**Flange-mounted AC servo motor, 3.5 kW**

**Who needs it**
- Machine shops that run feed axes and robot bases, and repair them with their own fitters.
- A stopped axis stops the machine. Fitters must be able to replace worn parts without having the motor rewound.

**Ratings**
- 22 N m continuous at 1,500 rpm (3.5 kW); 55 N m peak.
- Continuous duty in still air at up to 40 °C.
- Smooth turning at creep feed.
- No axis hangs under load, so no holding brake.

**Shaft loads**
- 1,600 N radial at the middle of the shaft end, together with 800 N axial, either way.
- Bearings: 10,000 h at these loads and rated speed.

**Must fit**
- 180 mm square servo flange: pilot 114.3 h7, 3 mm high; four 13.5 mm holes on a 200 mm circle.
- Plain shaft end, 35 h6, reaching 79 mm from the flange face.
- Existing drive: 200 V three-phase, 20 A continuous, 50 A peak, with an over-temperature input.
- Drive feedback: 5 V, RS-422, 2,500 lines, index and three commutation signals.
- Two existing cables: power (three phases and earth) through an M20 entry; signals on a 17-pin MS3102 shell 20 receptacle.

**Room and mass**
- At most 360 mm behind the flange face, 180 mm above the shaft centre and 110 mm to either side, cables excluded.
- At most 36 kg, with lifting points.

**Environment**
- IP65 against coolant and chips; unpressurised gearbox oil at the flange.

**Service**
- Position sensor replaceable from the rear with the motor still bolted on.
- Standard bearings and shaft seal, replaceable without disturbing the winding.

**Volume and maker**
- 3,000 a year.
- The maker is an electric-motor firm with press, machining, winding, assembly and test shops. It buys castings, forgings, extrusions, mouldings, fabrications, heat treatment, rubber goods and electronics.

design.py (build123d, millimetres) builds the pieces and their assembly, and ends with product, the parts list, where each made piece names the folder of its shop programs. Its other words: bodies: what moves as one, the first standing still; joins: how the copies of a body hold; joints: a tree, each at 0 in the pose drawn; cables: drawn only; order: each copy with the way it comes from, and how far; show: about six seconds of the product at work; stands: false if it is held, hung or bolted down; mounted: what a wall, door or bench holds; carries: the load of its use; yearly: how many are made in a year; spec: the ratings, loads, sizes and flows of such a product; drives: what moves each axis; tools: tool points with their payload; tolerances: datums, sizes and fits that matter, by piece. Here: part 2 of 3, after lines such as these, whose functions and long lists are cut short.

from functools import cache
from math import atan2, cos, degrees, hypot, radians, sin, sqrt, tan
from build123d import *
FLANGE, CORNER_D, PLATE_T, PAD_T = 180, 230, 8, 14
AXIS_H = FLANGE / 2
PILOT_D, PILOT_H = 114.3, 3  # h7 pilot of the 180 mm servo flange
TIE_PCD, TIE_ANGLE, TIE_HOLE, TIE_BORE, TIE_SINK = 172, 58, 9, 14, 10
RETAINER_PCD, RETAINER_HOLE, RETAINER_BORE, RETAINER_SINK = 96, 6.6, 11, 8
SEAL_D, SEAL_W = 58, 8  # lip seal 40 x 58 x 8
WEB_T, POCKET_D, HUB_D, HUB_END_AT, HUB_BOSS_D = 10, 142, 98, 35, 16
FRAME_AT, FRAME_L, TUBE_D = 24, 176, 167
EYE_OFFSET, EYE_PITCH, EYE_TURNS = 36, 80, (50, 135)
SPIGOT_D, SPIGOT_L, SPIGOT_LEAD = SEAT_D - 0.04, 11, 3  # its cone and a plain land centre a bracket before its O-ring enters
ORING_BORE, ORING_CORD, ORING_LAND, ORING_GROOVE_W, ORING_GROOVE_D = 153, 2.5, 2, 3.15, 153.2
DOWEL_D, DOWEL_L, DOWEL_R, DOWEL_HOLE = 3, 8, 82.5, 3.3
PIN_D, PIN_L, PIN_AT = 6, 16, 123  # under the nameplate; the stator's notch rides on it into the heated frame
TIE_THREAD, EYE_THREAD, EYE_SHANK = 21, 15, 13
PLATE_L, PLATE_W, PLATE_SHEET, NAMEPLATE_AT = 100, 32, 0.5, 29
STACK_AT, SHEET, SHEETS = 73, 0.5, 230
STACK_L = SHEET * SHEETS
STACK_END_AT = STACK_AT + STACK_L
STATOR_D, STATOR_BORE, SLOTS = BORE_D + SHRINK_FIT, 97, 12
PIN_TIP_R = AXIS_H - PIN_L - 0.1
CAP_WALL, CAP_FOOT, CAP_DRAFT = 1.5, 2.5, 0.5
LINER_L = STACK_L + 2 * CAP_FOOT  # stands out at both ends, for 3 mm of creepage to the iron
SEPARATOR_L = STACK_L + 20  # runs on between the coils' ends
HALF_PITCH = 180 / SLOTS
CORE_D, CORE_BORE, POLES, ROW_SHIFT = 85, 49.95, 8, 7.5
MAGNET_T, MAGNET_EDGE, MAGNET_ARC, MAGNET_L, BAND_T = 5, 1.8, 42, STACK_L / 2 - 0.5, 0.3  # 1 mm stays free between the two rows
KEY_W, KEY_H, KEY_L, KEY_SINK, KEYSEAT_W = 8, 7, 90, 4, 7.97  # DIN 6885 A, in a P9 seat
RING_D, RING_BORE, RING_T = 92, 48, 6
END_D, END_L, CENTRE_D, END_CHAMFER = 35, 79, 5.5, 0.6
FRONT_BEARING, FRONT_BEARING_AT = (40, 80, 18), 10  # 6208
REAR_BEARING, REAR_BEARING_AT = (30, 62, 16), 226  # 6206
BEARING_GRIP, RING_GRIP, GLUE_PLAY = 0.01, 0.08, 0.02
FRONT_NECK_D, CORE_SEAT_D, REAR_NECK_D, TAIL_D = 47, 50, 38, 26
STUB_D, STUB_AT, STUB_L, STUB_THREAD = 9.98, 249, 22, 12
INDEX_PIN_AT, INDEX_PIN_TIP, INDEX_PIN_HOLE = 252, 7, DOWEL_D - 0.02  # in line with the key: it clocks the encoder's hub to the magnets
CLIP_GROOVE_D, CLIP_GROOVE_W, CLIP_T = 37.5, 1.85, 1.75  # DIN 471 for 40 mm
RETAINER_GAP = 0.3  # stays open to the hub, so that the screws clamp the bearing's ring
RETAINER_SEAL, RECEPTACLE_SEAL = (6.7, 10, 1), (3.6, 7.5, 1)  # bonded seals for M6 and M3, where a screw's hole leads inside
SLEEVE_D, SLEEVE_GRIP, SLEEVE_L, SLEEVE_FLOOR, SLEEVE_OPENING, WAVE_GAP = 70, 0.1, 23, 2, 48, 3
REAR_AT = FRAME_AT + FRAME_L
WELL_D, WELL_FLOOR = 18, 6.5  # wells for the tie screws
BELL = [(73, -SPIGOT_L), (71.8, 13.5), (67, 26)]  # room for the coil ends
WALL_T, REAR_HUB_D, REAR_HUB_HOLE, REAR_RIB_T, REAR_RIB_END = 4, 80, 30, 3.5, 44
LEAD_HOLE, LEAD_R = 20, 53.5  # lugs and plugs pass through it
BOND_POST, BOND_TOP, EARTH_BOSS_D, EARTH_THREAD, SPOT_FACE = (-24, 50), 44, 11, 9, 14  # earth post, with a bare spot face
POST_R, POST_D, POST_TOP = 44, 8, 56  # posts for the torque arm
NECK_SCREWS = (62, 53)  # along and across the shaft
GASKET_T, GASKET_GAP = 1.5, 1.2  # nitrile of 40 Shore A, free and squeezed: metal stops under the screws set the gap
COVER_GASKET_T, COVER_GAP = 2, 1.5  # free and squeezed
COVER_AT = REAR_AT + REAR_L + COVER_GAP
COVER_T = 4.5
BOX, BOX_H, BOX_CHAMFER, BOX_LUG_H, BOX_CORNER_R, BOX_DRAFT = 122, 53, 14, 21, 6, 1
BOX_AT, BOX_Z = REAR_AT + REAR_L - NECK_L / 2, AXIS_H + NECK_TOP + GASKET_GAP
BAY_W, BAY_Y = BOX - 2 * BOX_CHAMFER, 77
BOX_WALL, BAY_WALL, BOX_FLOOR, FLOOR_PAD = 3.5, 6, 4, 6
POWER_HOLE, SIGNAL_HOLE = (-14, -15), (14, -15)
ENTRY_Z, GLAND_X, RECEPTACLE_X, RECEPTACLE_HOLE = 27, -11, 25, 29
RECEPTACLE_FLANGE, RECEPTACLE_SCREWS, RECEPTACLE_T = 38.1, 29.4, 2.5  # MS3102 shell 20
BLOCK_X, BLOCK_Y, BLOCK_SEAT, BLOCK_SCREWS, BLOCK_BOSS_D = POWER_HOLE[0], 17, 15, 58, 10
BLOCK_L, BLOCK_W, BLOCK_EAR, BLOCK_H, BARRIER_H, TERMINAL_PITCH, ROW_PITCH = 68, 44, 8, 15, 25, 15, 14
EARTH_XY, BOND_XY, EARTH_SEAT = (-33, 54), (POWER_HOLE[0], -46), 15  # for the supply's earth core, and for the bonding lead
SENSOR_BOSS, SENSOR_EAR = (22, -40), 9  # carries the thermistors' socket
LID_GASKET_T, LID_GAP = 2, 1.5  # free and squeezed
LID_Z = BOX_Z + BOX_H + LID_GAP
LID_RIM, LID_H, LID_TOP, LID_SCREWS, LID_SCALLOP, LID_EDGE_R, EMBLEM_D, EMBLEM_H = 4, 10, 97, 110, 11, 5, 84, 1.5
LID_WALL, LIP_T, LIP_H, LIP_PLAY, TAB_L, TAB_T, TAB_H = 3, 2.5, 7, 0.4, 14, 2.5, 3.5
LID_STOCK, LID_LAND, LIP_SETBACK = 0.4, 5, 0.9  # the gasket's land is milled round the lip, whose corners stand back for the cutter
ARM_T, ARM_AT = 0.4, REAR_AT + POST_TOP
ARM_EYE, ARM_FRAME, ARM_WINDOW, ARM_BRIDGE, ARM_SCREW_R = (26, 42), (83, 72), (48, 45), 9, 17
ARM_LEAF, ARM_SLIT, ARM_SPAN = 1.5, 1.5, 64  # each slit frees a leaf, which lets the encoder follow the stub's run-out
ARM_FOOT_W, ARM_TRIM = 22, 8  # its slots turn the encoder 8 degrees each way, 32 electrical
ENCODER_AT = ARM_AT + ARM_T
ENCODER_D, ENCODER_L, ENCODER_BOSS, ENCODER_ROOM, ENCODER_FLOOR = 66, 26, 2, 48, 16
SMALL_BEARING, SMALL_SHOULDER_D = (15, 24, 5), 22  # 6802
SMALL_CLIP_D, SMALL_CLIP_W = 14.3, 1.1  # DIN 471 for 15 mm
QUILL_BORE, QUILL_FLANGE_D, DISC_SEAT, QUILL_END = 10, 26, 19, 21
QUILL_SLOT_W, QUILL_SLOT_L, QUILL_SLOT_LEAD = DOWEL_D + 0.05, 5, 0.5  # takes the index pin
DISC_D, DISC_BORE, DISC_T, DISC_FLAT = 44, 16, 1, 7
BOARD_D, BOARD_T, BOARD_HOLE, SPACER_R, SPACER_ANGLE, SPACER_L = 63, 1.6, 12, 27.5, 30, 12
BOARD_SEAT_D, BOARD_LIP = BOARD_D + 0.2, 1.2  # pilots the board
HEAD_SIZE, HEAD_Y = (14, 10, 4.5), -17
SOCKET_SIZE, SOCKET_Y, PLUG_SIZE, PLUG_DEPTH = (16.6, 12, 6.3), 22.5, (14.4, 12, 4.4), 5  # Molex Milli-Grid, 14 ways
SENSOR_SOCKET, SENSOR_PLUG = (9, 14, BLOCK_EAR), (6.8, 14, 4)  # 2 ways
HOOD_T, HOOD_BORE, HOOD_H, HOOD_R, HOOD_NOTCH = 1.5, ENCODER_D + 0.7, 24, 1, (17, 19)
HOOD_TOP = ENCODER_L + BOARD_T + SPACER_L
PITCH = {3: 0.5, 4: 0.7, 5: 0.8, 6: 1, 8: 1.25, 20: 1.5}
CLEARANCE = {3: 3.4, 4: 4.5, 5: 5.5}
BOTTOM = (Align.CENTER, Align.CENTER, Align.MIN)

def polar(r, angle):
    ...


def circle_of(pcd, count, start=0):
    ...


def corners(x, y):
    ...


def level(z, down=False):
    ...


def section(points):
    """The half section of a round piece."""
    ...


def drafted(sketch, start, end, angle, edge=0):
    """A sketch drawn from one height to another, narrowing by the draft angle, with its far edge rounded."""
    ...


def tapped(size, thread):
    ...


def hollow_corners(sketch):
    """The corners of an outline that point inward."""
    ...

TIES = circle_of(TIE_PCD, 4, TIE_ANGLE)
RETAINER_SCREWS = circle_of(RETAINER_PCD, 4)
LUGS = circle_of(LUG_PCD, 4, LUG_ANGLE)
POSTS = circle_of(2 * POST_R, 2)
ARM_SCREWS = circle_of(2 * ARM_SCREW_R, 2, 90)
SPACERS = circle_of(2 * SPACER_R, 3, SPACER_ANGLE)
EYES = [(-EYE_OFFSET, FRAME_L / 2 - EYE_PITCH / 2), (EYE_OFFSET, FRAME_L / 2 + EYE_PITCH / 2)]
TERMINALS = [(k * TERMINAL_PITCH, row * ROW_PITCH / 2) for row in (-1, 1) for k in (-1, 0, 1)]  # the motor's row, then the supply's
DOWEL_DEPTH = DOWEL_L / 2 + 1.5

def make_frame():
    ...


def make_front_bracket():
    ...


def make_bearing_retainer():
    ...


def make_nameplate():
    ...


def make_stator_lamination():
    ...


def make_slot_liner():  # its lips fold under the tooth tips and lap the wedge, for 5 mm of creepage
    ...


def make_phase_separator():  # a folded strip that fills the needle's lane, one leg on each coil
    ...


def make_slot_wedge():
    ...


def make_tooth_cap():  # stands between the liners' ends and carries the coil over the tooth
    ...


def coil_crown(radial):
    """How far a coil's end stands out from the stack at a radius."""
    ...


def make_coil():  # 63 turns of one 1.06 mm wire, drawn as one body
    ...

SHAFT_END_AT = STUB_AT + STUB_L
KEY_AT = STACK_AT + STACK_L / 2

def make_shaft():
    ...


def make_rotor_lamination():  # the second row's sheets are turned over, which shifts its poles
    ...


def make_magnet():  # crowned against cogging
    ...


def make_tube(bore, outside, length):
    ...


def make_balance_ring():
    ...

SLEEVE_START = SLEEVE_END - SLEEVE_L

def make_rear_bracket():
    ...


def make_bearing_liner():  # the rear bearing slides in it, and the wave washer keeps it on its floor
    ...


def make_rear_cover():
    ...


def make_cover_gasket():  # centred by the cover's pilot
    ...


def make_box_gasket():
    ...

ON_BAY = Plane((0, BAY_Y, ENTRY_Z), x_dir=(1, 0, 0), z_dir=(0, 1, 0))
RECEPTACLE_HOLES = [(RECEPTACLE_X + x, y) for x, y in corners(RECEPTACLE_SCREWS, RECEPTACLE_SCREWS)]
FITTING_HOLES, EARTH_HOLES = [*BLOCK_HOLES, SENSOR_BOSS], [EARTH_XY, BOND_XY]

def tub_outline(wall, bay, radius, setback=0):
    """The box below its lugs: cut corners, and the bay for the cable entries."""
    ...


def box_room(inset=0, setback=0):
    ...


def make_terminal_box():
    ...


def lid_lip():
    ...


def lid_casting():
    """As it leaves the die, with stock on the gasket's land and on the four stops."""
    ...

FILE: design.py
def make_lid():
    casting, lip = lid_casting(), lid_lip()
    with BuildPart() as p:
        add(casting)
        with BuildSketch():  # the gasket's land
            add(offset(lip, LID_LAND, mode=Mode.PRIVATE))
            with Locations((0, BAY_Y)):
                Rectangle(BOX, 2 * LID_LAND)
            add(lip, mode=Mode.SUBTRACT)
        extrude(amount=-LIP_H, mode=Mode.SUBTRACT)
        with BuildSketch(level(-LID_GAP)):  # the stops, which stay bare and earth the lid
            Rectangle(BOX, BOX)
            add(lip, mode=Mode.SUBTRACT)
        extrude(amount=-LIP_H, mode=Mode.SUBTRACT)
    return p.part


def make_lid_gasket():
    outline, room = tub_outline(0, BAY_Y, 2), box_room()
    with BuildPart() as p:
        extrude(outline, LID_GASKET_T)
        extrude(room, LID_GASKET_T, mode=Mode.SUBTRACT)
        with Locations(*corners(LID_SCREWS, LID_SCREWS)):
            Hole(CLEARANCE[4] / 2)
    return p.part


# ---------------------------------------------------------------- encoder

SECOND_BEARING = ENCODER_FLOOR - SMALL_BEARING[2]
SPACER_THREAD, ARM_THREAD = 7, 7
SMALL_SEAT_D = SMALL_BEARING[1] + GLUE_PLAY
ENCODER_BODY = [(SMALL_SEAT_D / 2, 0, 0.3), (ARM_EYE[1] / 2, 0, 0.3), (ARM_EYE[1] / 2, ENCODER_BOSS), (ENCODER_D / 2, ENCODER_BOSS, 0.5),
                (ENCODER_D / 2, ENCODER_L + BOARD_LIP, 0.3), (BOARD_SEAT_D / 2, ENCODER_L + BOARD_LIP, 0.3), (BOARD_SEAT_D / 2, ENCODER_L),
                (ENCODER_ROOM / 2, ENCODER_L, 0.3), (ENCODER_ROOM / 2, ENCODER_FLOOR), (SMALL_SEAT_D / 2, ENCODER_FLOOR, 0.3),
                (SMALL_SEAT_D / 2, SECOND_BEARING), (SMALL_SHOULDER_D / 2, SECOND_BEARING), (SMALL_SHOULDER_D / 2, SMALL_BEARING[2]), (SMALL_SEAT_D / 2, SMALL_BEARING[2])]


def make_encoder_body():
    spacer, arm = tapped(3, SPACER_THREAD), tapped(3, ARM_THREAD)
    with BuildPart() as p:
        revolve(section(ENCODER_BODY), Axis.Z)
        with Locations(*[(x, y, ENCODER_L) for x, y in SPACERS]):
            add(spacer, mode=Mode.SUBTRACT)
        with Locations(*[Location((x, y, 0), (180, 0, 0)) for x, y in ARM_SCREWS]):
            add(arm, mode=Mode.SUBTRACT)
    return p.part


QUILL_D, QUILL_START, QUILL_SHOULDER_D = SMALL_BEARING[0] - GLUE_PLAY, STUB_AT - ENCODER_AT, 17.5
QUILL_DEPTH = STUB_L + 1
QUILL = [(QUILL_BORE / 2, QUILL_START, 0.3), (QUILL_D / 2, QUILL_START, 0.3), (QUILL_D / 2, ENCODER_FLOOR), (QUILL_SHOULDER_D / 2, ENCODER_FLOOR), (QUILL_SHOULDER_D / 2, ENCODER_FLOOR + 1),
         (QUILL_FLANGE_D / 2, ENCODER_FLOOR + 1, 0.2), (QUILL_FLANGE_D / 2, DISC_SEAT, 0.2), ((DISC_BORE - GLUE_PLAY) / 2, DISC_SEAT), ((DISC_BORE - GLUE_PLAY) / 2, QUILL_END, 0.3),
         (CLEARANCE[5] / 2, QUILL_END), (CLEARANCE[5] / 2, QUILL_START + QUILL_DEPTH), (QUILL_BORE / 2, QUILL_START + QUILL_DEPTH)]


def make_encoder_hub():  # the slot for the shaft's pin and the flat for the disc lie in one line
    with BuildPart() as p:
        revolve(section(QUILL), Axis.Z)
        with BuildSketch(level(-SMALL_CLIP_W)):
            Circle(QUILL_D)
            Circle(SMALL_CLIP_D / 2, mode=Mode.SUBTRACT)
        extrude(amount=SMALL_CLIP_W, mode=Mode.SUBTRACT)
        with BuildSketch(Plane.YZ), Locations((0, QUILL_START)):
            SlotOverall(2 * QUILL_SLOT_L, QUILL_SLOT_W, rotation=90)
            RegularPolygon(QUILL_SLOT_W / 2 + QUILL_SLOT_LEAD, 4)
        extrude(amount=QUILL_D, mode=Mode.SUBTRACT)
        with Locations((DISC_FLAT - GLUE_PLAY, 0, DISC_SEAT)):
            Box(DISC_BORE, DISC_BORE, QUILL_END, align=(Align.MIN, Align.CENTER, Align.MIN), mode=Mode.SUBTRACT)
    return p.part


def arm_outline():
    """A frame of spring strip that hangs on two leaves from the feet, and carries the eye on two crosswise ones: stiff in torsion, soft along and across the shaft."""
    with BuildSketch() as windows:
        Rectangle(*ARM_WINDOW)
        Circle(ARM_EYE[1] / 2, mode=Mode.SUBTRACT)
        Rectangle(ARM_BRIDGE, ARM_WINDOW[1], mode=Mode.SUBTRACT)
        fillet(windows.vertices(), ARM_SLIT / 2)
    with BuildLine() as trim:
        CenterArc((0, 0), POST_R, -ARM_TRIM, 2 * ARM_TRIM)
    with BuildSketch() as s:
        RectangleRounded(*ARM_FRAME, 3)
        RectangleRounded(2 * POST_R + ARM_BRIDGE, ARM_FOOT_W, 3)
        fillet(hollow_corners(s), 2)
        add(windows.sketch, mode=Mode.SUBTRACT)
        with GridLocations(0, ARM_WINDOW[1] + 2 * ARM_LEAF + ARM_SLIT, 1, 2):
            SlotOverall(ARM_WINDOW[0], ARM_SLIT, mode=Mode.SUBTRACT)
        with GridLocations(ARM_FRAME[0] - 2 * ARM_LEAF - ARM_SLIT, 0, 2, 1):
            SlotOverall(ARM_SPAN, ARM_SLIT, rotation=90, mode=Mode.SUBTRACT)
        Circle(ARM_EYE[0] / 2, mode=Mode.SUBTRACT)
        with Locations(*ARM_SCREWS):
            Circle(CLEARANCE[3] / 2, mode=Mode.SUBTRACT)
        with PolarLocations(0, len(POSTS)):
            SlotArc(trim.edges()[0], CLEARANCE[3], mode=Mode.SUBTRACT)
    return s.sketch


def make_torque_arm():
    outline = arm_outline()
    with BuildPart() as p:
        extrude(outline, ARM_T)
    return p.part


def make_code_disc():  # its index mark lies at the flat
    with BuildPart() as p:
        Cylinder(DISC_D / 2, DISC_T, align=BOTTOM)
        with BuildSketch():
            Circle(DISC_BORE / 2)
            split(bisect_by=Plane.YZ.offset(DISC_FLAT), keep=Keep.BOTTOM)
        extrude(amount=DISC_T, mode=Mode.SUBTRACT)
    return p.part


def make_encoder_board():
    with BuildPart() as p:
        Cylinder(BOARD_D / 2, BOARD_T, align=BOTTOM)
        Hole(BOARD_HOLE / 2)
        with Locations(*SPACERS):
            Hole(3.2 / 2)
    return p.part


def make_encoder_cover():  # the inside of its top is at z = 0
    with BuildSketch() as outside:
        Circle(HOOD_BORE / 2 + HOOD_T)
    with BuildSketch() as inside:
        Circle(HOOD_BORE / 2)
    with BuildSketch(Plane.XZ) as notch:
        half, top = HOOD_NOTCH[0] / 2, HOOD_NOTCH[1] - HOOD_H
        Polygon((-half - 1, -HOOD_H), (half + 1, -HOOD_H), (half, top), (-half, top), align=None)
        fillet(notch.vertices().group_by(Axis.Y)[-1], 1)
    with BuildPart() as p:
        add(drafted(outside.sketch, -HOOD_H, HOOD_T, CAP_DRAFT, HOOD_R + HOOD_T))
        add(drafted(inside.sketch, -HOOD_H, 0, CAP_DRAFT, HOOD_R), mode=Mode.SUBTRACT)
        with Locations(*SPACERS):
            Hole(CLEARANCE[3] / 2)
        extrude(notch.sketch, -HOOD_BORE, mode=Mode.SUBTRACT)
    return p.part


# ---------------------------------------------------------------- bought parts

def make_round(points):
    with BuildPart() as p:
        revolve(section(points), Axis.Z)
    return p.part


def ball_race(bore, outside, width, play=0):
    """The room that the balls sweep."""
    with BuildPart() as p, Locations((0, 0, width / 2)):
        Torus((bore + outside) / 4, (outside - bore) * 0.14 + play)
    return p.part


def make_inner_ring(bore, outside, width):
    r, race = bore / 2 + (outside - bore) * 0.16, ball_race(bore, outside, width, 0.02)
    with BuildPart() as p:
        revolve(section([(bore / 2, 0, 0.3), (r, 0), (r, width), (bore / 2, width, 0.3)]), Axis.Z)
        add(race, mode=Mode.SUBTRACT)
    return p.part


def make_outer_ring(bore, outside, width):  # one body with its balls and shields
    r, land = bore / 2 + (outside - bore) * 0.16 + 0.05, outside / 2 - (outside - bore) * 0.16
    balls = ball_race(bore, outside, width)
    with BuildPart() as p:
        revolve(section([(r, 0.4), (land, 0.4), (land, 0), (outside / 2, 0, 0.3), (outside / 2, width, 0.3), (land, width), (land, width - 0.4), (r, width - 0.4)]), Axis.Z)
        add(balls)
    return p.part


SEAL_LIP_R = FRONT_BEARING[0] / 2 - 0.2
GARTER_R, GARTER_AT, GARTER_CORD = SEAL_LIP_R + 3.2, 1.8, 1.8


def make_garter_spring(squeeze=0):
    with BuildPart() as p, Locations((0, 0, GARTER_AT)):
        Torus(GARTER_R, GARTER_CORD / 2 - squeeze)
    return p.part


def make_shaft_seal():  # its open side and sprung lip face the machine's oil, at z = 0
    r, lip, floor, groove = SEAL_D / 2 + 0.1, SEAL_LIP_R, SEAL_W - 2.4, make_garter_spring(0.1)
    with BuildPart() as p:
        revolve(section([(r, 0, 0.4), (r, SEAL_W, 0.6), (lip + 1.2, SEAL_W), (lip, SEAL_W - 0.8), (lip + 1.2, floor), (lip, 2.5), (lip + 1, 0.6), (lip + 2.7, 0.6),
                         (lip + 2.9, floor), (r - 2, floor), (r - 2, 0)]), Axis.Z)
        add(groove, mode=Mode.SUBTRACT)
    return p.part


def make_oring():
    with BuildPart() as p:
        Torus((ORING_BORE + ORING_CORD) / 2, ORING_CORD / 2)
    return p.part


def make_circlip(bore, width, thickness):
    with BuildPart() as p:
        with BuildSketch():
            Circle(bore / 2 + width)
            with Locations(*[polar(bore / 2 + width * 0.8, 90 + side * 12) for side in (1, -1)]):
                Circle(width * 0.7)
                Circle(width * 0.28, mode=Mode.SUBTRACT)
            Circle(bore / 2, mode=Mode.SUBTRACT)
            Rectangle(width / 3, bore, align=(Align.CENTER, Align.MIN), mode=Mode.SUBTRACT)
        extrude(amount=thickness)
    return p.part


def make_wave_washer(bore=52, outside=61, thickness=0.6, waves=4):  # 4.3 high when free; drawn 0.1 into the faces that it presses
    rise = (WAVE_GAP - thickness) / 2 + 0.1
    with BuildPart() as p:
        for start in range(0, 360, 180 // waves):
            for step in range(7):
                angle = start + step * 30 / waves
                place = Plane((*polar((bore + outside) / 4, angle), WAVE_GAP / 2 + rise * cos(radians(waves * angle))), x_dir=(*polar(1, angle), 0), z_dir=(*polar(1, angle + 90), 0))
                with BuildSketch(place):
                    Rectangle((outside - bore) / 2, thickness)
            loft()
    return p.part


def make_key():
    with BuildPart() as p:
        with BuildSketch():
            SlotOverall(KEY_L, KEY_W)
        extrude(amount=KEY_H)
    return p.part


def make_dowel(d=DOWEL_D, length=DOWEL_L):
    return make_round([(0, 0), (d / 2, 0, d / 10), (d / 2, length, d / 10), (0, length)])


def shank(size, length):
    return [(0, -length), (size / 2, -length, min(0.6, 0.12 * size)), (size / 2, 0)]


def make_cap_screw(size, length):
    head, key = {3: (5.5, 2.5), 4: (7, 3), 5: (8.5, 4), 6: (10, 5), 8: (13, 6)}[size]
    with BuildPart() as p:
        revolve(section([*shank(size, length), (head / 2, 0), (head / 2, size, size / 10), (0, size)]), Axis.Z)
        with BuildSketch(level(size)):
            RegularPolygon(key / 2, 6, major_radius=False)
        extrude(amount=-0.55 * size, mode=Mode.SUBTRACT)
    return p.part


def make_pan_screw(size, length):
    head, high = {3: (5.6, 2.4), 4: (8, 3.1), 5: (9.5, 3.7)}[size]
    with BuildPart() as p:
        revolve(section([*shank(size, length), (head / 2, 0), (head / 2, high), (0, high)]), Axis.Z)
        fillet(p.edges().sort_by(Axis.Z)[-1], high * 0.55)
        with BuildSketch(level(high)), PolarLocations(0, 2, angular_range=180):
            Rectangle(size, size / 5)
        extrude(amount=-high * 0.6, mode=Mode.SUBTRACT)
    return p.part


def make_eyebolt(outside=32.6, inside=20, collar=16, seat=5, centre=17):  # JIS B 1168, M8; its shank is cut from 15 to stay within the wall
    with BuildPart() as p:
        revolve(section([*shank(8, EYE_SHANK), (collar / 2, 0), (collar / 2, seat / 2), (collar / 2 - 1.5, seat), (3.5, centre - inside / 2 + 0.2), (0, centre - inside / 2 + 0.2)]), Axis.Z)
        with Locations((0, 0, centre)):
            Torus((outside + inside) / 4, (outside - inside) / 4, rotation=(90, 0, 0))
    return p.part


def make_block(x, y, z):
    with BuildPart() as p:
        Box(x, y, z, align=BOTTOM)
        chamfer(p.edges().group_by(Axis.Z)[-1], min(x, y, z) / 8)
    return p.part


def make_socket(size, plug, ear=0):
    """Open toward +Y, with a keyway over the plug; ear: how far its screw lies to the side."""
    with BuildPart() as p:
        Box(*size, align=BOTTOM)
        if ear:
            with BuildSketch(), Locations((ear / 2, 0)):
                SlotCenterToCenter(ear, size[0])
            extrude(amount=size[2])
            with Locations((ear, 0)):
                Hole(CLEARANCE[4] / 2)
        with Locations((0, size[1] / 2, size[2] / 2)):
            Box(plug[0], 2 * PLUG_DEPTH, plug[2], mode=Mode.SUBTRACT)
            with Locations((0, 0, size[2] / 2)):
                Box(2.2, 2 * PLUG_DEPTH, size[2], mode=Mode.SUBTRACT)
    return p.part


def make_plug(size):
    with BuildPart() as p:
        Box(*size, align=(Align.CENTER, Align.MIN, Align.CENTER))
        with Locations((0, 0, size[2] / 2)):
            Box(2, size[1], 1.2, align=(Align.CENTER, Align.MIN, Align.CENTER))
    return p.part


def make_spacer(across=5, stud=6):
    with BuildPart() as p:
        with BuildSketch():
            RegularPolygon(across / 2, 6, major_radius=False)
        extrude(amount=SPACER_L)
        revolve(section([*shank(3, stud), (0, 0)]), Axis.Z)
        with Locations((0, 0, SPACER_L)):
            Hole(3 / 2, 7)
    return p.part


GROMMET_BORE, GROMMET_LIP = 16, 3


def make_grommet(rim=23, nose=22, slit=0.3):  # slit, so that it goes round leads that are already in place; the smaller lip is pushed through
    r, waist = rim / 2, LEAD_HOLE / 2 + 0.2
    with BuildPart() as p:
        revolve(section([(GROMMET_BORE / 2, -GROMMET_LIP, 1), (nose / 2, -GROMMET_LIP, 1), (nose / 2, 0), (waist, 0), (waist, WALL_T), (r, WALL_T),
                         (r, WALL_T + GROMMET_LIP, 1), (GROMMET_BORE / 2, WALL_T + GROMMET_LIP, 1)]), Axis.Z)
        Box(rim, slit, rim, align=(Align.MIN, Align.CENTER, Align.CENTER), mode=Mode.SUBTRACT)
    return p.part


TERMINAL_THREAD = 9


def make_terminal_block():  # a brass link joins the two screws of each pole; the barriers run the lugs' whole length
    with BuildPart() as p:
        with BuildSketch():
            RectangleRounded(BLOCK_L, BLOCK_W, 2)
        extrude(amount=BLOCK_EAR)
        Box(3 * TERMINAL_PITCH, 2 * (ROW_PITCH / 2 + BARREL_START - 1), BLOCK_H, align=BOTTOM)
        with GridLocations(TERMINAL_PITCH, 0, 4, 1):
            Box(2, BLOCK_W, BARRIER_H, align=BOTTOM)
        with GridLocations(BLOCK_SCREWS, 0, 2, 1):
            Hole(CLEARANCE[4] / 2)
        with Locations(*[(x, y, BLOCK_H) for x, y in TERMINALS]):
            Hole(5 / 2, TERMINAL_THREAD)
    return p.part


LUG_T, BARREL_D, BARREL_START, BARREL_END = 0.8, 5.4, 8, 15  # JIS C 2805 R5.5-5
EARTH_WASHER, LOCK_WASHER, TOOTHED_WASHER = (5.3, 10, 1), (5.3, 9, 0.6), (5.3, 10, 0.6)


def make_toothed_washer(teeth=14):  # drawn pressed flat
    bore, outside, thickness = TOOTHED_WASHER
    with BuildPart() as p:
        with BuildSketch():
            Circle(outside / 2)
            Circle(bore / 2, mode=Mode.SUBTRACT)
            with PolarLocations(outside / 2, teeth):
                Rectangle(2.4, 0.5, mode=Mode.SUBTRACT)
        extrude(amount=thickness)
    return p.part


def make_ring_lug():
    with BuildPart() as p:
        with BuildSketch():
            Circle(9.5 / 2)
            Rectangle(4, BARREL_START + 2, align=(Align.CENTER, Align.MIN))
            Circle(5.3 / 2, mode=Mode.SUBTRACT)
        extrude(amount=LUG_T)
        with BuildSketch(Plane.XZ.offset(-BARREL_START)), Locations((0, BARREL_D / 2 - 0.2)):
            Circle(BARREL_D / 2)
        extrude(amount=BARREL_START - BARREL_END)
    return p.part


def make_gland(across=24, thread=8):  # M20 x 1.5, shut by its blanking plug
    with BuildPart() as p:
        revolve(section([*shank(20, thread), (10, 19), (8, 22), (0, 22)]), Axis.Z)
        for start, length in ((0, 4), (8, 10)):
            with BuildSketch(level(start)):
                RegularPolygon(across / 2, 6, major_radius=False)
            extrude(amount=length)
        with Locations(level(-thread, down=True)):
            Hole(14 / 2, thread + 12)
        with Locations((0, 0, 22)):
            Hole(12 / 2, 3)
    return p.part


RECEPTACLE_REAR, FLANGE_GASKET_T, FLANGE_GASKET_GAP = 12, 0.8, 0.64


def receptacle_flange():
    with BuildSketch() as s:
        RectangleRounded(RECEPTACLE_FLANGE, RECEPTACLE_FLANGE, 4)
        with Locations(*corners(RECEPTACLE_SCREWS, RECEPTACLE_SCREWS)):
            Circle(3.2 / 2, mode=Mode.SUBTRACT)
    return s.sketch


def make_receptacle_gasket():
    flange = receptacle_flange()
    with BuildPart() as p:
        extrude(flange, FLANGE_GASKET_T)
        Hole(RECEPTACLE_HOLE / 2)
    return p.part


def make_receptacle(barrel=31.75, length=17):  # MS3102E20-29P, 17 pins
    flange = receptacle_flange()
    with BuildPart() as p:
        extrude(flange, RECEPTACLE_T)
        revolve(section([(0, -RECEPTACLE_REAR), (RECEPTACLE_HOLE / 2 - 0.3, -RECEPTACLE_REAR, 0.5), (RECEPTACLE_HOLE / 2 - 0.3, 0), (barrel / 2, 0),
                         (barrel / 2, length, 0.6), (barrel / 2 - 2.5, length), (barrel / 2 - 2.5, 4), (0, 4)]), Axis.Z)
        with BuildSketch(level(4)):
            with Locations(*circle_of(19, 11, 270), *circle_of(9, 6)):
                Circle(0.8)
            with Locations((0, barrel / 2 - 2.5)):
                Rectangle(2, 2)
        extrude(amount=10)
    return p.part


# ---------------------------------------------------------------- where things stand

def station(at, angle=0):
    """On the shaft's axis, so far behind the flange face, and turned about it."""
    return Location(Plane((at, 0, AXIS_H), x_dir=(0, 1, 0), z_dir=(1, 0, 0))) * Rot(0, 0, angle)


def spot(at, r, angle):
    y, z = polar(r, angle)
    return [at, y, AXIS_H + z]


FLIP = Rot(180, 0, 0)
BOX_PLACE = Pos(BOX_AT, 0, BOX_Z)
BAY_PLACE = BOX_PLACE * Location(ON_BAY)
SQUEEZE = (GASKET_T - GASKET_GAP) / 2
TEETH = [360 * k / SLOTS for k in range(SLOTS)]
ROW_ANGLES = [(at, side * ROW_SHIFT / 2 + 360 * k / POLES) for at, side in ((STACK_AT, 1), (STACK_END_AT - MAGNET_L, -1)) for k in range(POLES)]
BOARD_AT = ENCODER_AT + ENCODER_L
PLUG_Y, PLUG_AT = SOCKET_Y + SOCKET_SIZE[1] / 2 - PLUG_DEPTH, BOARD_AT + BOARD_T + SOCKET_SIZE[2] / 2
LEAD_WALL_AT = REAR_AT + BELL[-1][1]
INNER_LANE, STAR_LANE = 54.3, 66.1  # leads and thermistors lie inside the jumpers, the star ring outside them
SENSOR_ANGLES, SENSOR = (150, 180, 210), (3, 10, 2.5)  # one bead on each phase
TERMINAL_PLACES = [BOX_PLACE * Pos(BLOCK_X + x, BLOCK_Y + y, BLOCK_SEAT + BLOCK_H) * Rot(0, 0, 180) for x, y in TERMINALS]
PHASE_LUGS, BOND_LUGS = TERMINAL_PLACES[:3], [BOX_PLACE * Pos(*BOND_XY, EARTH_SEAT), station(REAR_AT + BOND_TOP) * Pos(*BOND_POST)]
EARTH_PLACE = BOX_PLACE * Pos(*EARTH_XY, EARTH_SEAT)
TERMINAL_LOCKS = [*(place * Pos(0, 0, LUG_T) for place in PHASE_LUGS), *TERMINAL_PLACES[3:]]
EARTH_LOCKS = [EARTH_PLACE * Pos(0, 0, EARTH_WASHER[2]), *(place * Pos(0, 0, LUG_T) for place in BOND_LUGS)]
SENSOR_SOCKET_PLACE = BOX_PLACE * Pos(*SENSOR_BOSS, BLOCK_SEAT) * Rot(0, 0, 90) * Pos(-SENSOR_EAR, 0)
SENSOR_PLUG_PLACE = SENSOR_SOCKET_PLACE * Pos(0, SENSOR_SOCKET[1] / 2 - PLUG_DEPTH, SENSOR_SOCKET[2] / 2)


def on_coil(angle, radial=INNER_LANE):
    """On the sloping crown of a coil's rear end."""
    return station(STACK_END_AT + coil_crown(radial), angle) * Pos(radial, 0) * Rot(0, -HALF_PITCH, 0)


if __name__ == "__main__":
    stator_sheet, rotor_sheet, liner, wedge, cap, coil = make_stator_lamination(), make_rotor_lamination(), make_slot_liner(), make_slot_wedge(), make_tooth_cap(), make_coil()
    magnet, ring, oring, dowel, eyebolt, grommet, lug, spacer = make_magnet(), make_balance_ring(), make_oring(), make_dowel(), make_eyebolt(), make_grommet(), make_ring_lug(), make_spacer()
    small_inner, small_outer = make_inner_ring(*SMALL_BEARING), make_outer_ring(*SMALL_BEARING)
    separator, sensor, toothed = make_phase_separator(), make_block(*SENSOR), make_toothed_washer()
    large_seal, small_seal, lock = make_tube(*RETAINER_SEAL), make_tube(*RECEPTACLE_SEAL), make_tube(*LOCK_WASHER)
    m8x30, m8x25, m6x40, m5x16, m4x16 = (make_cap_screw(*size) for size in ((8, 30), (8, 25), (6, 40), (5, 16), (4, 16)))
    m5x8, m4x14, m3x10, m3x6 = (make_pan_screw(*size) for size in ((5, 8), (4, 14), (3, 10), (3, 6)))
    assembly = Compound(children=[
        station(FRAME_AT) * make_frame(),  # Frame-1
        station(0) * make_front_bracket(),  # Front bracket-1
        station(REAR_AT) * make_rear_bracket(),  # Rear bracket-1
        station(COVER_AT) * make_rear_cover(),  # Rear cover-1
        station(COVER_AT - (COVER_GAP + COVER_GASKET_T) / 2) * make_cover_gasket(),  # Cover gasket-1
        *[station(at) * oring for at in (FRAME_AT + ORING_LAND + ORING_GROOVE_W / 2, REAR_AT - ORING_LAND - ORING_GROOVE_W / 2)],  # O-ring
        *[station(at) * Pos(0, DOWEL_R) * dowel for at in (FRAME_AT - DOWEL_DEPTH + 0.5, REAR_AT + DOWEL_DEPTH - 0.5 - DOWEL_L)],  # Dowel
        *[station(TIE_SINK) * Pos(x, y) * FLIP * m8x30 for x, y in TIES],  # Front tie screw
        *[station(REAR_AT + WELL_FLOOR) * Pos(x, y) * m8x25 for x, y in TIES],  # Rear tie screw
        *[station(COVER_AT + COVER_T) * Pos(x, y) * toothed for x, y in LUGS],  # Toothed washer
        *[station(COVER_AT + COVER_T + TOOTHED_WASHER[2]) * Pos(x, y) * m5x16 for x, y in LUGS],  # Cover screw
        *[Pos(FRAME_AT + z, y, FLANGE) * Rot(0, 0, turn) * eyebolt for (y, z), turn in zip(EYES, EYE_TURNS)],  # Eyebolt
        Pos(NAMEPLATE_AT + PLATE_L / 2, 0, FLANGE) * make_nameplate(),  # Nameplate-1
        *[station(STACK_AT + k * SHEET) * stator_sheet for k in range(SHEETS)],  # Stator lamination
        Pos(PIN_AT, 0, AXIS_H + PIN_TIP_R) * make_dowel(PIN_D, PIN_L),  # Stator pin-1
        *[station(STACK_AT - CAP_FOOT, a + HALF_PITCH) * liner for a in TEETH],  # Slot liner
        *[station(STACK_AT - CAP_FOOT, a + HALF_PITCH) * wedge for a in TEETH],  # Slot wedge
        *[place * cap for place in [station(STACK_AT, a) * FLIP for a in TEETH] + [station(STACK_END_AT, a) for a in TEETH]],  # Tooth cap
        *[station(STACK_AT, a) * coil for a in TEETH],  # Coil
        *[station(STACK_AT + (STACK_L - SEPARATOR_L) / 2, a + HALF_PITCH) * separator for a in TEETH],  # Phase separator
        *[on_coil(a) * sensor for a in SENSOR_ANGLES],  # Thermistor
        station(0) * make_shaft(),  # Shaft-1

        station(KEY_AT) * Pos(CORE_SEAT_D / 2 - KEY_SINK, 0) * Rot(0, 90, 0) * make_key(),  # Key-1
        station(INDEX_PIN_AT) * Pos(INDEX_PIN_TIP - DOWEL_L, 0) * Rot(0, 90, 0) * dowel,  # Index pin-1
        *[(station(STACK_AT + k * SHEET) if k < SHEETS / 2 else station(STACK_AT + (k + 1) * SHEET) * FLIP) * rotor_sheet for k in range(SHEETS)],  # Rotor lamination
        *[station(at, a) * magnet for at, a in ROW_ANGLES],  # Magnet
        station(STACK_AT) * make_tube(CORE_D + 2 * MAGNET_T, CORE_D + 2 * (MAGNET_T + BAND_T), STACK_L),  # Magnet band-1
        *[station(at) * ring for at in (STACK_AT - RING_T, STACK_END_AT)],  # Balance ring
        station(FRONT_BEARING_AT) * make_inner_ring(*FRONT_BEARING),  # Front bearing inner-1
        station(FRONT_BEARING_AT) * make_outer_ring(*FRONT_BEARING),  # Front bearing outer-1
        station(FRONT_BEARING_AT - CLIP_T) * make_circlip(CLIP_GROOVE_D, 4.4, CLIP_T),  # Shaft circlip-1
        station(HUB_END_AT + RETAINER_GAP) * make_bearing_retainer(),  # Bearing retainer-1
        *[station(RETAINER_SINK - PILOT_H) * Pos(x, y) * FLIP * large_seal for x, y in RETAINER_SCREWS],  # Retainer seal
        *[station(RETAINER_SINK - PILOT_H - RETAINER_SEAL[2]) * Pos(x, y) * FLIP * m6x40 for x, y in RETAINER_SCREWS],  # Retainer screw
        station(-PILOT_H) * make_shaft_seal(),  # Shaft seal-1
        station(-PILOT_H) * make_garter_spring(),  # Seal garter-1
        station(REAR_BEARING_AT) * make_inner_ring(*REAR_BEARING),  # Rear bearing inner-1
        station(REAR_BEARING_AT) * make_outer_ring(*REAR_BEARING),  # Rear bearing outer-1
        station(REAR_AT + SLEEVE_START) * make_bearing_liner(),  # Bearing liner-1
        station(REAR_BEARING_AT + REAR_BEARING[2]) * make_wave_washer(),  # Wave washer-1
        station(ENCODER_AT) * make_encoder_body(),  # Encoder body-1
        station(ENCODER_AT) * make_encoder_hub(),  # Encoder hub-1
        *[station(ENCODER_AT + z) * small_inner for z in (0, SECOND_BEARING)],  # Encoder bearing inner
        *[station(ENCODER_AT + z) * small_outer for z in (0, SECOND_BEARING)],  # Encoder bearing outer
        station(ENCODER_AT - 1) * make_circlip(SMALL_CLIP_D, 2.2, 1),  # Hub circlip-1
        station(ENCODER_AT + DISC_SEAT) * make_code_disc(),  # Code disc-1
        station(ENCODER_AT + QUILL_END) * m5x16,  # Hub screw-1
        station(ARM_AT) * make_torque_arm(),  # Torque arm-1
        *[place * m3x6 for place in [station(ARM_AT) * Pos(x, y) * FLIP for x, y in ARM_SCREWS] + [station(ENCODER_AT) * Pos(x, y) for x, y in POSTS]],  # Arm screw
        station(BOARD_AT) * make_encoder_board(),  # Encoder board-1
        station(BOARD_AT) * Pos(0, HEAD_Y) * FLIP * make_block(*HEAD_SIZE),  # Read head-1
        station(BOARD_AT + BOARD_T) * Pos(0, SOCKET_Y) * make_socket(SOCKET_SIZE, PLUG_SIZE),  # Encoder socket-1
        station(PLUG_AT) * Pos(0, PLUG_Y) * make_plug(PLUG_SIZE),  # Encoder plug-1
        *[station(BOARD_AT + BOARD_T) * Pos(x, y) * spacer for x, y in SPACERS],  # Spacer
        station(ENCODER_AT + HOOD_TOP) * make_encoder_cover(),  # Encoder cover-1
        *[station(ENCODER_AT + HOOD_TOP + HOOD_T) * Pos(x, y) * m3x6 for x, y in SPACERS],  # Encoder cover screw
        BOX_PLACE * make_terminal_box(),  # Terminal box-1
        BOX_PLACE * Pos(0, 0, -GASKET_GAP - SQUEEZE) * make_box_gasket(),  # Box gasket-1
        *[BOX_PLACE * Pos(x, y, FLOOR_PAD) * m5x16 for x, y in corners(*NECK_SCREWS)],  # Box screw
        *[place * grommet for place in (station(LEAD_WALL_AT) * Pos(0, LEAD_R), BOX_PLACE * Pos(*POWER_HOLE), BOX_PLACE * Pos(*SIGNAL_HOLE))],  # Grommet
        BOX_PLACE * Pos(BLOCK_X, BLOCK_Y, BLOCK_SEAT) * make_terminal_block(),  # Terminal block-1
        SENSOR_SOCKET_PLACE * make_socket(SENSOR_SOCKET, SENSOR_PLUG, SENSOR_EAR),  # Thermistor socket-1
        SENSOR_PLUG_PLACE * make_plug(SENSOR_PLUG),  # Thermistor plug-1
        *[BOX_PLACE * Pos(x, y, BLOCK_SEAT + BLOCK_EAR) * m4x16 for x, y in FITTING_HOLES],  # Block screw
        *[place * lug for place in PHASE_LUGS + BOND_LUGS],  # Ring lug
        *[place * lock for place in TERMINAL_LOCKS + EARTH_LOCKS],  # Lock washer
        *[place * Pos(0, 0, LOCK_WASHER[2]) * m5x8 for place in TERMINAL_LOCKS],  # Terminal screw
        EARTH_PLACE * make_tube(*EARTH_WASHER),  # Earth washer-1
        *[place * Pos(0, 0, LOCK_WASHER[2]) * m5x8 for place in EARTH_LOCKS],  # Earth screw
        BAY_PLACE * Pos(GLAND_X, 0) * Rot(0, 0, 30) * make_gland(),  # Cable gland-1
        BAY_PLACE * Pos(RECEPTACLE_X, 0, (FLANGE_GASKET_GAP - FLANGE_GASKET_T) / 2) * make_receptacle_gasket(),  # Receptacle gasket-1
        BAY_PLACE * Pos(RECEPTACLE_X, 0, FLANGE_GASKET_GAP) * make_receptacle(),  # Signal receptacle-1
        *[BAY_PLACE * Pos(x, y, FLANGE_GASKET_GAP + RECEPTACLE_T) * small_seal for x, y in RECEPTACLE_HOLES],  # Receptacle seal
        *[BAY_PLACE * Pos(x, y, FLANGE_GASKET_GAP + RECEPTACLE_T + RECEPTACLE_SEAL[2]) * m3x10 for x, y in RECEPTACLE_HOLES],  # Receptacle screw
        Pos(BOX_AT, 0, LID_Z - (LID_GAP + LID_GASKET_T) / 2) * make_lid_gasket(),  # Lid gasket-1
        Pos(BOX_AT, 0, LID_Z) * make_lid(),  # Lid-1
        *[Pos(BOX_AT + x, y, LID_Z + LID_RIM) * m4x14 for x, y in corners(LID_SCREWS, LID_SCREWS)],  # Lid screw
    ])


def copies(name, count, first=1):
    return [f"{name}-{k}" for k in range(first, first + count)]


def made(name, material, finish, **more):
    return {name: {"folder": name.lower().replace(" ", "_"), "material": material, "finish": finish, **more}}


def bought(name, what, finish=None, material=None, grams=None, **more):
    given = {"finish": finish, "material": material, "grams": grams}
    return {name: {"bought": what, **{k: v for k, v in given.items() if v}, **more}}


def thread(male, d, start, end):
    return {"male": male, "d": d, "pitch": PITCH[d], "from": list(start), "to": list(end)}


def fits(*rounds):
    """Diameters about a piece's axis that are held closer than usual: (diameter, place along it, band)."""
    return {"features": [{"at": [d / 2, 0, z], "size": band} for d, z, band in rounds]}


K5 = [round(limit - BEARING_GRIP, 3) for limit in (0.002, 0.011)]  # the journals' band, from their size as drawn
SPIGOT_LAND = SPIGOT_L - SPIGOT_LEAD - 1
FRONT, REAR, ABOVE, FAR, NEAR = [-1, 0, 0], [1, 0, 0], [0, 0, 1], [0, 1, 0], [0, -1, 0]


def put(names, way=None, travel=None, **more):
    return {"put": [names] if isinstance(names, str) else names, **({"from": way, "travel": travel} if way else {}), **more}


def outward(angle):
    return [0, *polar(1, angle)]


def around(angle, rise=0):
    return [rise, *polar(1, angle + 90)]


def cable(d, finish, *points):
    return {"d": d, "finish": finish, "through": [["frame", list(at), list(way)] for at, way in points]}


def lane(radial, angle, lift):
    """A point behind the rear coil ends."""
    return spot(STACK_END_AT + coil_crown(radial) + lift, radial, angle)


def jumper(radial, angle, finish):
    """From one coil over the next two, to the next of its phase."""
    steps = ((2, 1, 0.3), (30, 4.8, 0), (60, 4.8, 0), (88, 1, -0.3))
    return cable(3, finish, *[(lane(radial, angle + a, lift), around(angle + a, rise)) for a, lift, rise in steps])


def in_box(x, y, z):
    return [BOX_AT + x, y, BOX_Z + z]


def barrel(lug):
    """Where a wire enters a ring lug."""
    return (lug * Pos(0, BARREL_END, BARREL_D / 2 - 0.2)).position


def through_floor(hole, x, y):
    """Up through a grommet in the box's floor, so far from its middle."""
    return [(in_box(hole[0] + x, hole[1] + y, z), ABOVE) for z in (-GROMMET_LIP, BOX_FLOOR + GROMMET_LIP)]


def phase_lead(first, lug, finish, d=3.4):
    """From the first coil of a phase, through both grommets, to its ring lug."""
    side, height, bend = (90 - first) / 30, AXIS_H + LEAD_R, 11
    y, end = side * (d + 0.1), barrel(lug)
    rise_at = BOX_AT + POWER_HOLE[0] - y
    tied = [(lane(INNER_LANE, a, 1.5), [side * v for v in around(a)]) for a in (first + side, first + 11 * side)]
    start = tied if side else [(lane(INNER_LANE, first, 0), REAR)]
    return cable(d, finish, *start, ([LEAD_WALL_AT - GROMMET_LIP, y, height], REAR), ([rise_at - bend, y, height], REAR),
                 ([rise_at, y - 1, height + bend], [0, -0.2, 1]), *through_floor(POWER_HOLE, -y, -1),
                 (end + Vector(8 * side, -13, -13.5), [-0.6 * side, -0.1, 1]), (end, FAR))


def star_link(angle):
    """From the end of one coil to the end of the next."""
    return cable(2.2, "yellow rubber", *[(lane(STAR_LANE, angle + a, 1), around(angle + a)) for a in (1, 360 / SLOTS - 1)])


def sensor_end(angle, side):
    a = angle + side * degrees(SENSOR[1] / 2 / INNER_LANE)
    return lane(INNER_LANE - 0.3, a, SENSOR[2] / 2), around(a)


PHASES = [(60, 57.5, "red rubber"), (90, 60.5, "white rubber"), (120, 63.5, "black rubber")]  # first coil, lane, sleeve
PINS_Y = BAY_Y + FLANGE_GASKET_GAP - RECEPTACLE_REAR
SENSOR_HEIGHT = AXIS_H + LEAD_R - 4.5
SENSOR_PLUG_END, SENSOR_SOCKET_END = (SENSOR_PLUG_PLACE * Pos(0, SENSOR_PLUG[1])).position, (SENSOR_PLUG_PLACE * Pos(0, PLUG_DEPTH - SENSOR_SOCKET[1])).position
STATOR_SHEETS, ROTOR_SHEETS = copies("Stator lamination", SHEETS), copies("Rotor lamination", SHEETS)
COILS, LINERS, WEDGES, CAPS, MAGNETS = copies("Coil", SLOTS), copies("Slot liner", SLOTS), copies("Slot wedge", SLOTS), copies("Tooth cap", 2 * SLOTS), copies("Magnet", 2 * POLES)
SEPARATORS, THERMISTORS = copies("Phase separator", SLOTS), copies("Thermistor", len(SENSOR_ANGLES))
RATED_NM, PEAK_NM, RATED_RPM, RADIAL_N, AXIAL_N = 22, 55, 1500, 1600, 800

product = {
    "name": "AC servo motor, 180 mm flange",
    "yearly": 3000,
    "pieces": {
        **made("Frame", "aluminium 6063-T6", "black paint"),
        **made("Front bracket", "cast iron", "steel"),  # bright on its machined faces and painted black behind them
        **made("Rear bracket", "aluminium A380", "black paint"),
        **made("Rear cover", "aluminium A380", "black paint"),
        **made("Terminal box", "aluminium A380", "black paint"),
        **made("Lid", "aluminium A380", "black paint"),
        **made("Nameplate", "aluminium 5052-H32", "#1650c0 paint"),
        **made("Shaft", "steel C45", "steel"),
        **made("Stator lamination", "electrical steel M400-50A", "steel"),
        **made("Rotor lamination", "electrical steel M400-50A", "steel"),
        **made("Slot liner", "PET", "#e8dcb0 plastic"),
        **made("Phase separator", "PET", "#e8dcb0 plastic"),
        **made("Slot wedge", "phenolic laminate", "#8a5a2b plastic"),
        **made("Tooth cap", "PBT-GF30 V0", "black plastic"),
        **made("Balance ring", "brass C360", "brass"),
        **made("Bearing retainer", "free-cutting steel 11SMnPb30", "blackened steel"),
        **made("Bearing liner", "steel C45", "steel"),
        **made("Encoder body", "aluminium 6061-T6", "aluminium"),
        **made("Encoder hub", "stainless steel 303", "stainless steel"),
        **made("Torque arm", "stainless spring steel 301", "stainless steel", flexible=True),
        **made("Encoder board", "FR4", "green plastic"),
        **made("Encoder cover", "PBT-GF30 V0", "grey plastic"),
        **made("Cover gasket", "rubber NBR", "black rubber"),
        **made("Box gasket", "rubber NBR", "black rubber"),
        **made("Lid gasket", "rubber NBR", "black rubber"),
        **bought("Coil", "enamelled copper wire 1.06 mm class H, 63 turns, 200 V 5 A", "copper", "copper", 156),  # the maker buys the wire and winds it on the tooth by needle
        **bought("Magnet", "NdFeB arc magnet N38UH, 42 deg x 57 x 5", "nickel", "steel", 55),
        **bought("Magnet band", "glass-fibre banding tape with epoxy, 0.3 mm", "#c9c28a plastic", "PBT-GF30", 20),
        **bought("Thermistor", "PTC thermistor 130 C, one bead of a DIN 44082 triple", "blue plastic", "PBT-GF30"),
        **bought("Thermistor socket", "keyed socket with a screw ear, 2 ways, 3 mm pitch, 105 C", "black plastic", "PA6-GF30", 2),
        **bought("Thermistor plug", "keyed plug, 2 ways, 3 mm pitch, 105 C", "black plastic", "PA6-GF30", 1),
        **bought("Key", "parallel key DIN 6885 A 8 x 7 x 90", "steel", "steel C45"),
        **bought("Front bearing inner", "ball bearing 6208-2Z, 40 x 80 x 18", "steel", "bearing steel 100Cr6", 120),
        **bought("Front bearing outer", "ball bearing 6208-2Z, 40 x 80 x 18", "steel", "bearing steel 100Cr6", 250),
        **bought("Rear bearing inner", "ball bearing 6206-2Z, 30 x 62 x 16", "steel", "bearing steel 100Cr6", 65),
        **bought("Rear bearing outer", "ball bearing 6206-2Z, 30 x 62 x 16", "steel", "bearing steel 100Cr6", 135),
        **bought("Encoder bearing inner", "BEARING 6802"),
        **bought("Encoder bearing outer", "BEARING 6802"),
        **bought("Shaft circlip", "circlip DIN 471 40 x 1.75", "blackened steel", "spring steel", flexible=True),
        **bought("Hub circlip", "circlip DIN 471 15 x 1", "blackened steel", "spring steel", flexible=True),
        **bought("Wave washer", "wave spring washer 52 x 61 x 0.6 for 6206, four waves, 4.3 free, 180 N at 3 mm", "blackened steel", "spring steel", flexible=True),
        **bought("Shaft seal", "radial shaft seal 40 x 58 x 8, NBR, with dust lip", "black rubber", "rubber NBR", 18),
        **bought("Seal garter", "radial shaft seal 40 x 58 x 8, NBR, with dust lip", "stainless steel", "stainless steel 304", 2),
        **bought("O-ring", f"ORING {ORING_BORE}x{ORING_CORD}", "black rubber", "rubber NBR"),
        **bought("Dowel", f"ISO2338 {DOWEL_D}x{DOWEL_L}"),
        **bought("Index pin", f"ISO2338 {DOWEL_D}x{DOWEL_L}"),
        **bought("Stator pin", f"ISO2338 {PIN_D}x{PIN_L}"),
        **bought("Retainer seal", "bonded seal for M6, 6.7 x 10 x 1, steel and NBR", "zinc steel", "mild steel S235"),
        **bought("Receptacle seal", "bonded seal for M3, 3.6 x 7.5 x 1, steel and NBR", "zinc steel", "mild steel S235"),
        **bought("Receptacle gasket", "flange gasket for MS3102 shell 20, 0.8 mm", "black rubber", "rubber CR"),
        **bought("Lock washer", "serrated safety washer S5, 5.3 x 9 x 0.6", "zinc steel", "spring steel"),  # drawn pressed flat
        **bought("Toothed washer", "serrated lock washer DIN 6798 A 5.3", "blackened steel", "spring steel"),
        **bought("Eyebolt", "lifting eyebolt JIS B 1168 M8, shank cut to 13", "#3a3a3e paint", "mild steel S235", threads=[thread(True, 8, (0, 0, 0), (0, 0, -EYE_SHANK))]),
        **bought("Code disc", "glass code disc 44 mm, 2500 lines, index and three commutation tracks, bore 16 with a flat", "chrome", "glass", 3),
        **bought("Read head", "reflective optical encoder read head, six channels, 5 V 40 mA, 115 C", "black plastic", "PBT-GF30", 1),
        **bought("Encoder socket", "Molex Milli-Grid 87833-1420 socket, 14 ways, 105 C", "black plastic", "PA6-GF30", 1),
        **bought("Encoder plug", "Molex Milli-Grid 51110-1451 plug, 14 ways, 105 C, with boot", "black plastic", "PBT-GF30", 1),
        **bought("Spacer", "hexagon spacer M3 x 12, male and female", "brass", "brass C360", threads=[thread(True, 3, (0, 0, 0), (0, 0, -6)), thread(False, 3, (0, 0, SPACER_L), (0, 0, SPACER_L - 7))]),
        **bought("Grommet", "split cable grommet 16 x 20 x 4", "black rubber", "rubber NBR"),
        **bought("Terminal block", "double-row barrier terminal block, 3 poles M5, 600 V 50 A", "#26221f plastic", "bakelite", 90,
                 threads=[thread(False, 5, (x, y, BLOCK_H), (x, y, BLOCK_H - TERMINAL_THREAD)) for x, y in TERMINALS]),
        **bought("Ring lug", "crimp ring terminal 5.5-5, 50 A", "tin", "copper"),
        **bought("Cable gland", "cable gland M20 x 1.5, IP68, 7 to 13 mm, with O-ring and blanking plug", "nickel", "brass C360", 45, threads=[thread(True, 20, (0, 0, 0), (0, 0, -8))]),
        **bought("Signal receptacle", "panel receptacle MS3102E20-29P, 17 pins, sealed", "#55593f paint", "aluminium 6061-T6", 40),
        # Cap screws without a washer, and the encoder's screws, go in with medium threadlocker, which is not listed under joins
        **bought("Front tie screw", "ISO4762 M8x30", "zinc steel"),
        **bought("Rear tie screw", "ISO4762 M8x25", "zinc steel"),
        **bought("Retainer screw", "ISO4762 M6x40", "zinc steel"),
        **bought("Cover screw", "ISO4762 M5x16", "blackened steel"),
        **bought("Box screw", "ISO4762 M5x16"),
        **bought("Hub screw", "ISO4762 M5x16"),
        **bought("Block screw", "ISO4762 M4x16"),
        **bought("Lid screw", "ISO7045 M4x14", "black paint"),
        **bought("Terminal screw", "ISO7045 M5x8"),
        **bought("Earth screw", "ISO7045 M5x8"),
        **bought("Earth washer", "ISO7089 M5"),
        **bought("Receptacle screw", "ISO7045 M3x10"),
        **bought("Arm screw", "ISO7045 M3x6"),
        **bought("Encoder cover screw", "ISO7045 M3x6"),
    },
    "bodies": {
        "frame": ["Frame-1"],
        "rotor": ["Shaft-1", "Key-1", "Index pin-1", *ROTOR_SHEETS, *MAGNETS, "Magnet band-1", *copies("Balance ring", 2), "Front bearing inner-1", "Rear bearing inner-1", "Shaft circlip-1",
                  "Encoder hub-1", *copies("Encoder bearing inner", 2), "Hub circlip-1", "Code disc-1", "Hub screw-1"],
    },
    "joins": [
        # The sheets are bonded by their varnish; the stator is shrunk into the frame and the rotor core onto the shaft; resin sets the winding.
        *[[a, b, "glue"] for sheets in (STATOR_SHEETS, ROTOR_SHEETS) for a, b in zip(sheets, sheets[1:])],
        *[[sheet, "Frame-1", "press"] for sheet in STATOR_SHEETS],
        ["Stator pin-1", "Frame-1", "press"],
        *[[sheet, "Shaft-1", "press"] for sheet in ROTOR_SHEETS],
        *[[cap, STATOR_SHEETS[0 if k < SLOTS else -1], "glue"] for k, cap in enumerate(CAPS)],
        *[[coil, other, "glue"] for coil, *others in zip(COILS, CAPS, CAPS[SLOTS:], LINERS) for other in others],
        *[[wedge, liner, "glue"] for wedge, liner in zip(WEDGES, LINERS)],
        *[[separator, coil, "glue"] for separator, coil in zip(SEPARATORS, COILS)],
        *[[bead, COILS[angle * SLOTS // 360], "glue"] for bead, angle in zip(THERMISTORS, SENSOR_ANGLES)],
        ["Key-1", "Shaft-1", "press"], ["Index pin-1", "Shaft-1", "press"], ["Balance ring-1", "Shaft-1", "press"], ["Balance ring-2", "Shaft-1", "press"],
        *[[magnet, f"Balance ring-{1 + k // POLES}", "glue"] for k, magnet in enumerate(MAGNETS)],  # bonded along the core too, between its nibs
        *[["Magnet band-1", magnet, "glue"] for magnet in MAGNETS],
        ["Front bearing inner-1", "Shaft-1", "press"], ["Rear bearing inner-1", "Shaft-1", "press"], ["Shaft circlip-1", "Shaft-1", "snap"],
        ["Shaft seal-1", "Front bracket-1", "press"], ["Bearing liner-1", "Rear bracket-1", "press"],
        ["Dowel-1", "Front bracket-1", "press"], ["Dowel-2", "Rear bracket-1", "press"], ["Nameplate-1", "Frame-1", "glue"],  # pins are m6, drawn at their nominal size
        *[[f"Encoder bearing inner-{k}", "Encoder hub-1", "glue"] for k in (1, 2)],
        *[[f"Encoder bearing outer-{k}", "Encoder body-1", "glue"] for k in (1, 2)],
        ["Hub circlip-1", "Encoder hub-1", "snap"], ["Code disc-1", "Encoder hub-1", "glue"],  # the disc is centred on its own track while the glue sets
        ["Read head-1", "Encoder board-1", "solder"], ["Encoder socket-1", "Encoder board-1", "solder"],
        ["Encoder plug-1", "Encoder socket-1", "press"], ["Thermistor plug-1", "Thermistor socket-1", "press"],  # the plugs have friction locks
        ["Grommet-1", "Rear bracket-1", "snap"], ["Grommet-2", "Terminal box-1", "snap"], ["Grommet-3", "Terminal box-1", "snap"],
    ],
    "joints": [{"name": "shaft", "type": "hinge", "on": "frame", "moves": "rotor", "at": [0, 0, AXIS_H], "axis": REAR}],
    "drives": [{"joint": "shaft", "by": ["Coil-1", "Magnet-1"], "rated": RATED_NM, "peak": PEAK_NM, "speed": RATED_RPM * 6, "brake": False}],
    "tools": [{"on": "Shaft-1", "at": [-END_L / 2, 0, AXIS_H], "payload_kg": round(RADIAL_N / 9.81)}],
    # The amplifier, its 32 A breaker, its contactor and the stop button stand in the machine's cabinet; the stop button drops the contactor.
    # Earth: the supply's core lands on a bare spot face in the box, and a 4 mm2 bonding lead runs from a second one to the rear bracket's earth post.
    #   The bare joint faces and the tie screws carry it on to frame and front bracket, the lid's bare stops to the lid, and toothed washers to the cover.
    # Power: 3 x 200 V, 20 A rated and 50 A peak, from the amplifier through the gland to the terminal block's outer row, then by three 4 mm2 leads
    #   and nine 2.5 mm2 jumpers to the starts of the coils. The four coils of a phase lie in parallel; a 1.5 mm2 star ring joins all twelve ends.
    # Encoder: 5 V 0.3 A from the amplifier, by the receptacle, the 14-core cable and the plug to the board; A, B, Z, U, V, W return as RS-422 pairs.
    # Thermistors: 2.5 V 1 mA from the amplifier's overheat input, by the receptacle, their socket and plug, to three beads in series. There is no brake and no fan.
    "cables": [
        *[phase_lead(first, lug, finish) for (first, _, finish), lug in zip(PHASES, PHASE_LUGS)],
        *[jumper(radial, first + 90 * k, finish) for first, radial, finish in PHASES for k in range(3)],
        *[star_link(angle) for angle in TEETH[:-1]],
        cable(3.4, "green rubber", (barrel(BOND_LUGS[1]), ABOVE), *through_floor(POWER_HOLE, 0, -5.5), (barrel(BOND_LUGS[0]), NEAR)),
        *[cable(2.2, "blue rubber", sensor_end(a, 1), sensor_end(b, -1)) for a, b in zip(SENSOR_ANGLES, SENSOR_ANGLES[1:])],
        cable(2.2, "blue rubber", (sensor_end(SENSOR_ANGLES[0], -1)[0], [-v for v in around(SENSOR_ANGLES[0] - 5, -0.2)]),
              (lane(INNER_LANE - 4, 110, 7), [-v for v in around(110, -0.2)]), ([LEAD_WALL_AT - GROMMET_LIP, 0, SENSOR_HEIGHT], REAR),
              ([LEAD_WALL_AT + WALL_T + GROMMET_LIP, 0, SENSOR_HEIGHT], REAR), (in_box(POWER_HOLE[0] + 9, -9, -28), [0, -0.6, 1]),
              *through_floor(POWER_HOLE, 4.7, -4.5), (SENSOR_PLUG_END + Vector(-12, 14, 2), NEAR), (SENSOR_PLUG_END, REAR)),
        cable(2.2, "blue rubber", (SENSOR_SOCKET_END, REAR), (in_box(50, -25, ENTRY_Z - 5), FAR), (in_box(50, 15, ENTRY_Z - 5), FAR),
              (in_box(RECEPTACLE_X + 7, PINS_Y, ENTRY_Z - 3), FAR)),
        cable(5, "grey rubber", (spot(PLUG_AT, PLUG_Y + PLUG_SIZE[1], 90), ABOVE), *through_floor(SIGNAL_HOLE, 2, -2),
              (in_box(32, -10, ENTRY_Z), [0.8, 0.6, 0.2]), (in_box(40, 12, ENTRY_Z + 2), FAR), (in_box(RECEPTACLE_X - 1, PINS_Y, ENTRY_Z + 2), FAR)),
    ],
    "order": [
        {"group": "stator", "steps": [
            put(STATOR_SHEETS[0]),
            *[put(sheet, REAR, 5) for sheet in STATOR_SHEETS[1:]],
            put(LINERS, REAR, LINER_L + 5),
            put(CAPS[:SLOTS], FRONT, 10),
            put(CAPS[SLOTS:], REAR, 10),
            *[put(coil, in_place="wound") for coil in COILS],
            put(WEDGES, REAR, LINER_L + 25),
            put(SEPARATORS, REAR, SEPARATOR_L + 15),
            put(THERMISTORS, REAR, 10)]},  # the leads are then joined, and the stator is tested, dipped in resin and baked
        {"group": "rotor core", "steps": [put(ROTOR_SHEETS[0]), *[put(sheet, REAR, 5) for sheet in ROTOR_SHEETS[1:]]]},
        {"group": "rotor", "steps": [
            put("Shaft-1"),
            put("Balance ring-1", FRONT, STACK_AT + END_L + 5),
            put(["Key-1", "Index pin-1"], FAR, 10),
            put("@rotor core", REAR, SHAFT_END_AT - STACK_AT + 5),
            put("Balance ring-2", REAR, SHAFT_END_AT - STACK_END_AT + 5),
            *[put(magnet, outward(angle), 10) for magnet, (_, angle) in zip(MAGNETS, ROW_ANGLES)],  # each row is pushed against its own ring
            put("Magnet band-1", in_place="wound"),
            put("Bearing retainer-1", FRONT, 135),
            put(["Front bearing inner-1", "Front bearing outer-1"], FRONT, 115),
            put("Shaft circlip-1", FRONT, 95),
            put(["Rear bearing inner-1", "Rear bearing outer-1"], REAR, 50),
            {"group": "front bracket", "steps": [put("Front bracket-1"), put("Dowel-1", REAR, 15), put("O-ring-1", REAR, 15)]},
            put("@front bracket", FRONT, 120),
            put(copies("Retainer seal", 4), FRONT, 15),
            put(copies("Retainer screw", 4), FRONT, 55)]},
        {"group": "rear bracket", "steps": [
            put("Rear bracket-1"), put("Bearing liner-1", FRONT, 60), put("Wave washer-1", FRONT, 60), put("Dowel-2", FRONT, 20), put("O-ring-2", FRONT, 15)]},
        {"group": "board", "steps": [put("Encoder board-1"), put("Read head-1", FRONT, 10), put("Encoder socket-1", REAR, 10)]},
        {"group": "encoder", "steps": [
            put("Encoder body-1"),
            put(["Encoder bearing inner-1", "Encoder bearing outer-1"], FRONT, 10),
            put(["Encoder bearing inner-2", "Encoder bearing outer-2"], REAR, 20),
            put("Encoder hub-1", REAR, 40), put("Hub circlip-1", FRONT, 12), put("Code disc-1", REAR, 15),
            put("Torque arm-1", FRONT, 12), put(copies("Arm screw", 2), FRONT, 12),
            put("@board", REAR, 15), put(copies("Spacer", 3), REAR, 15)]},
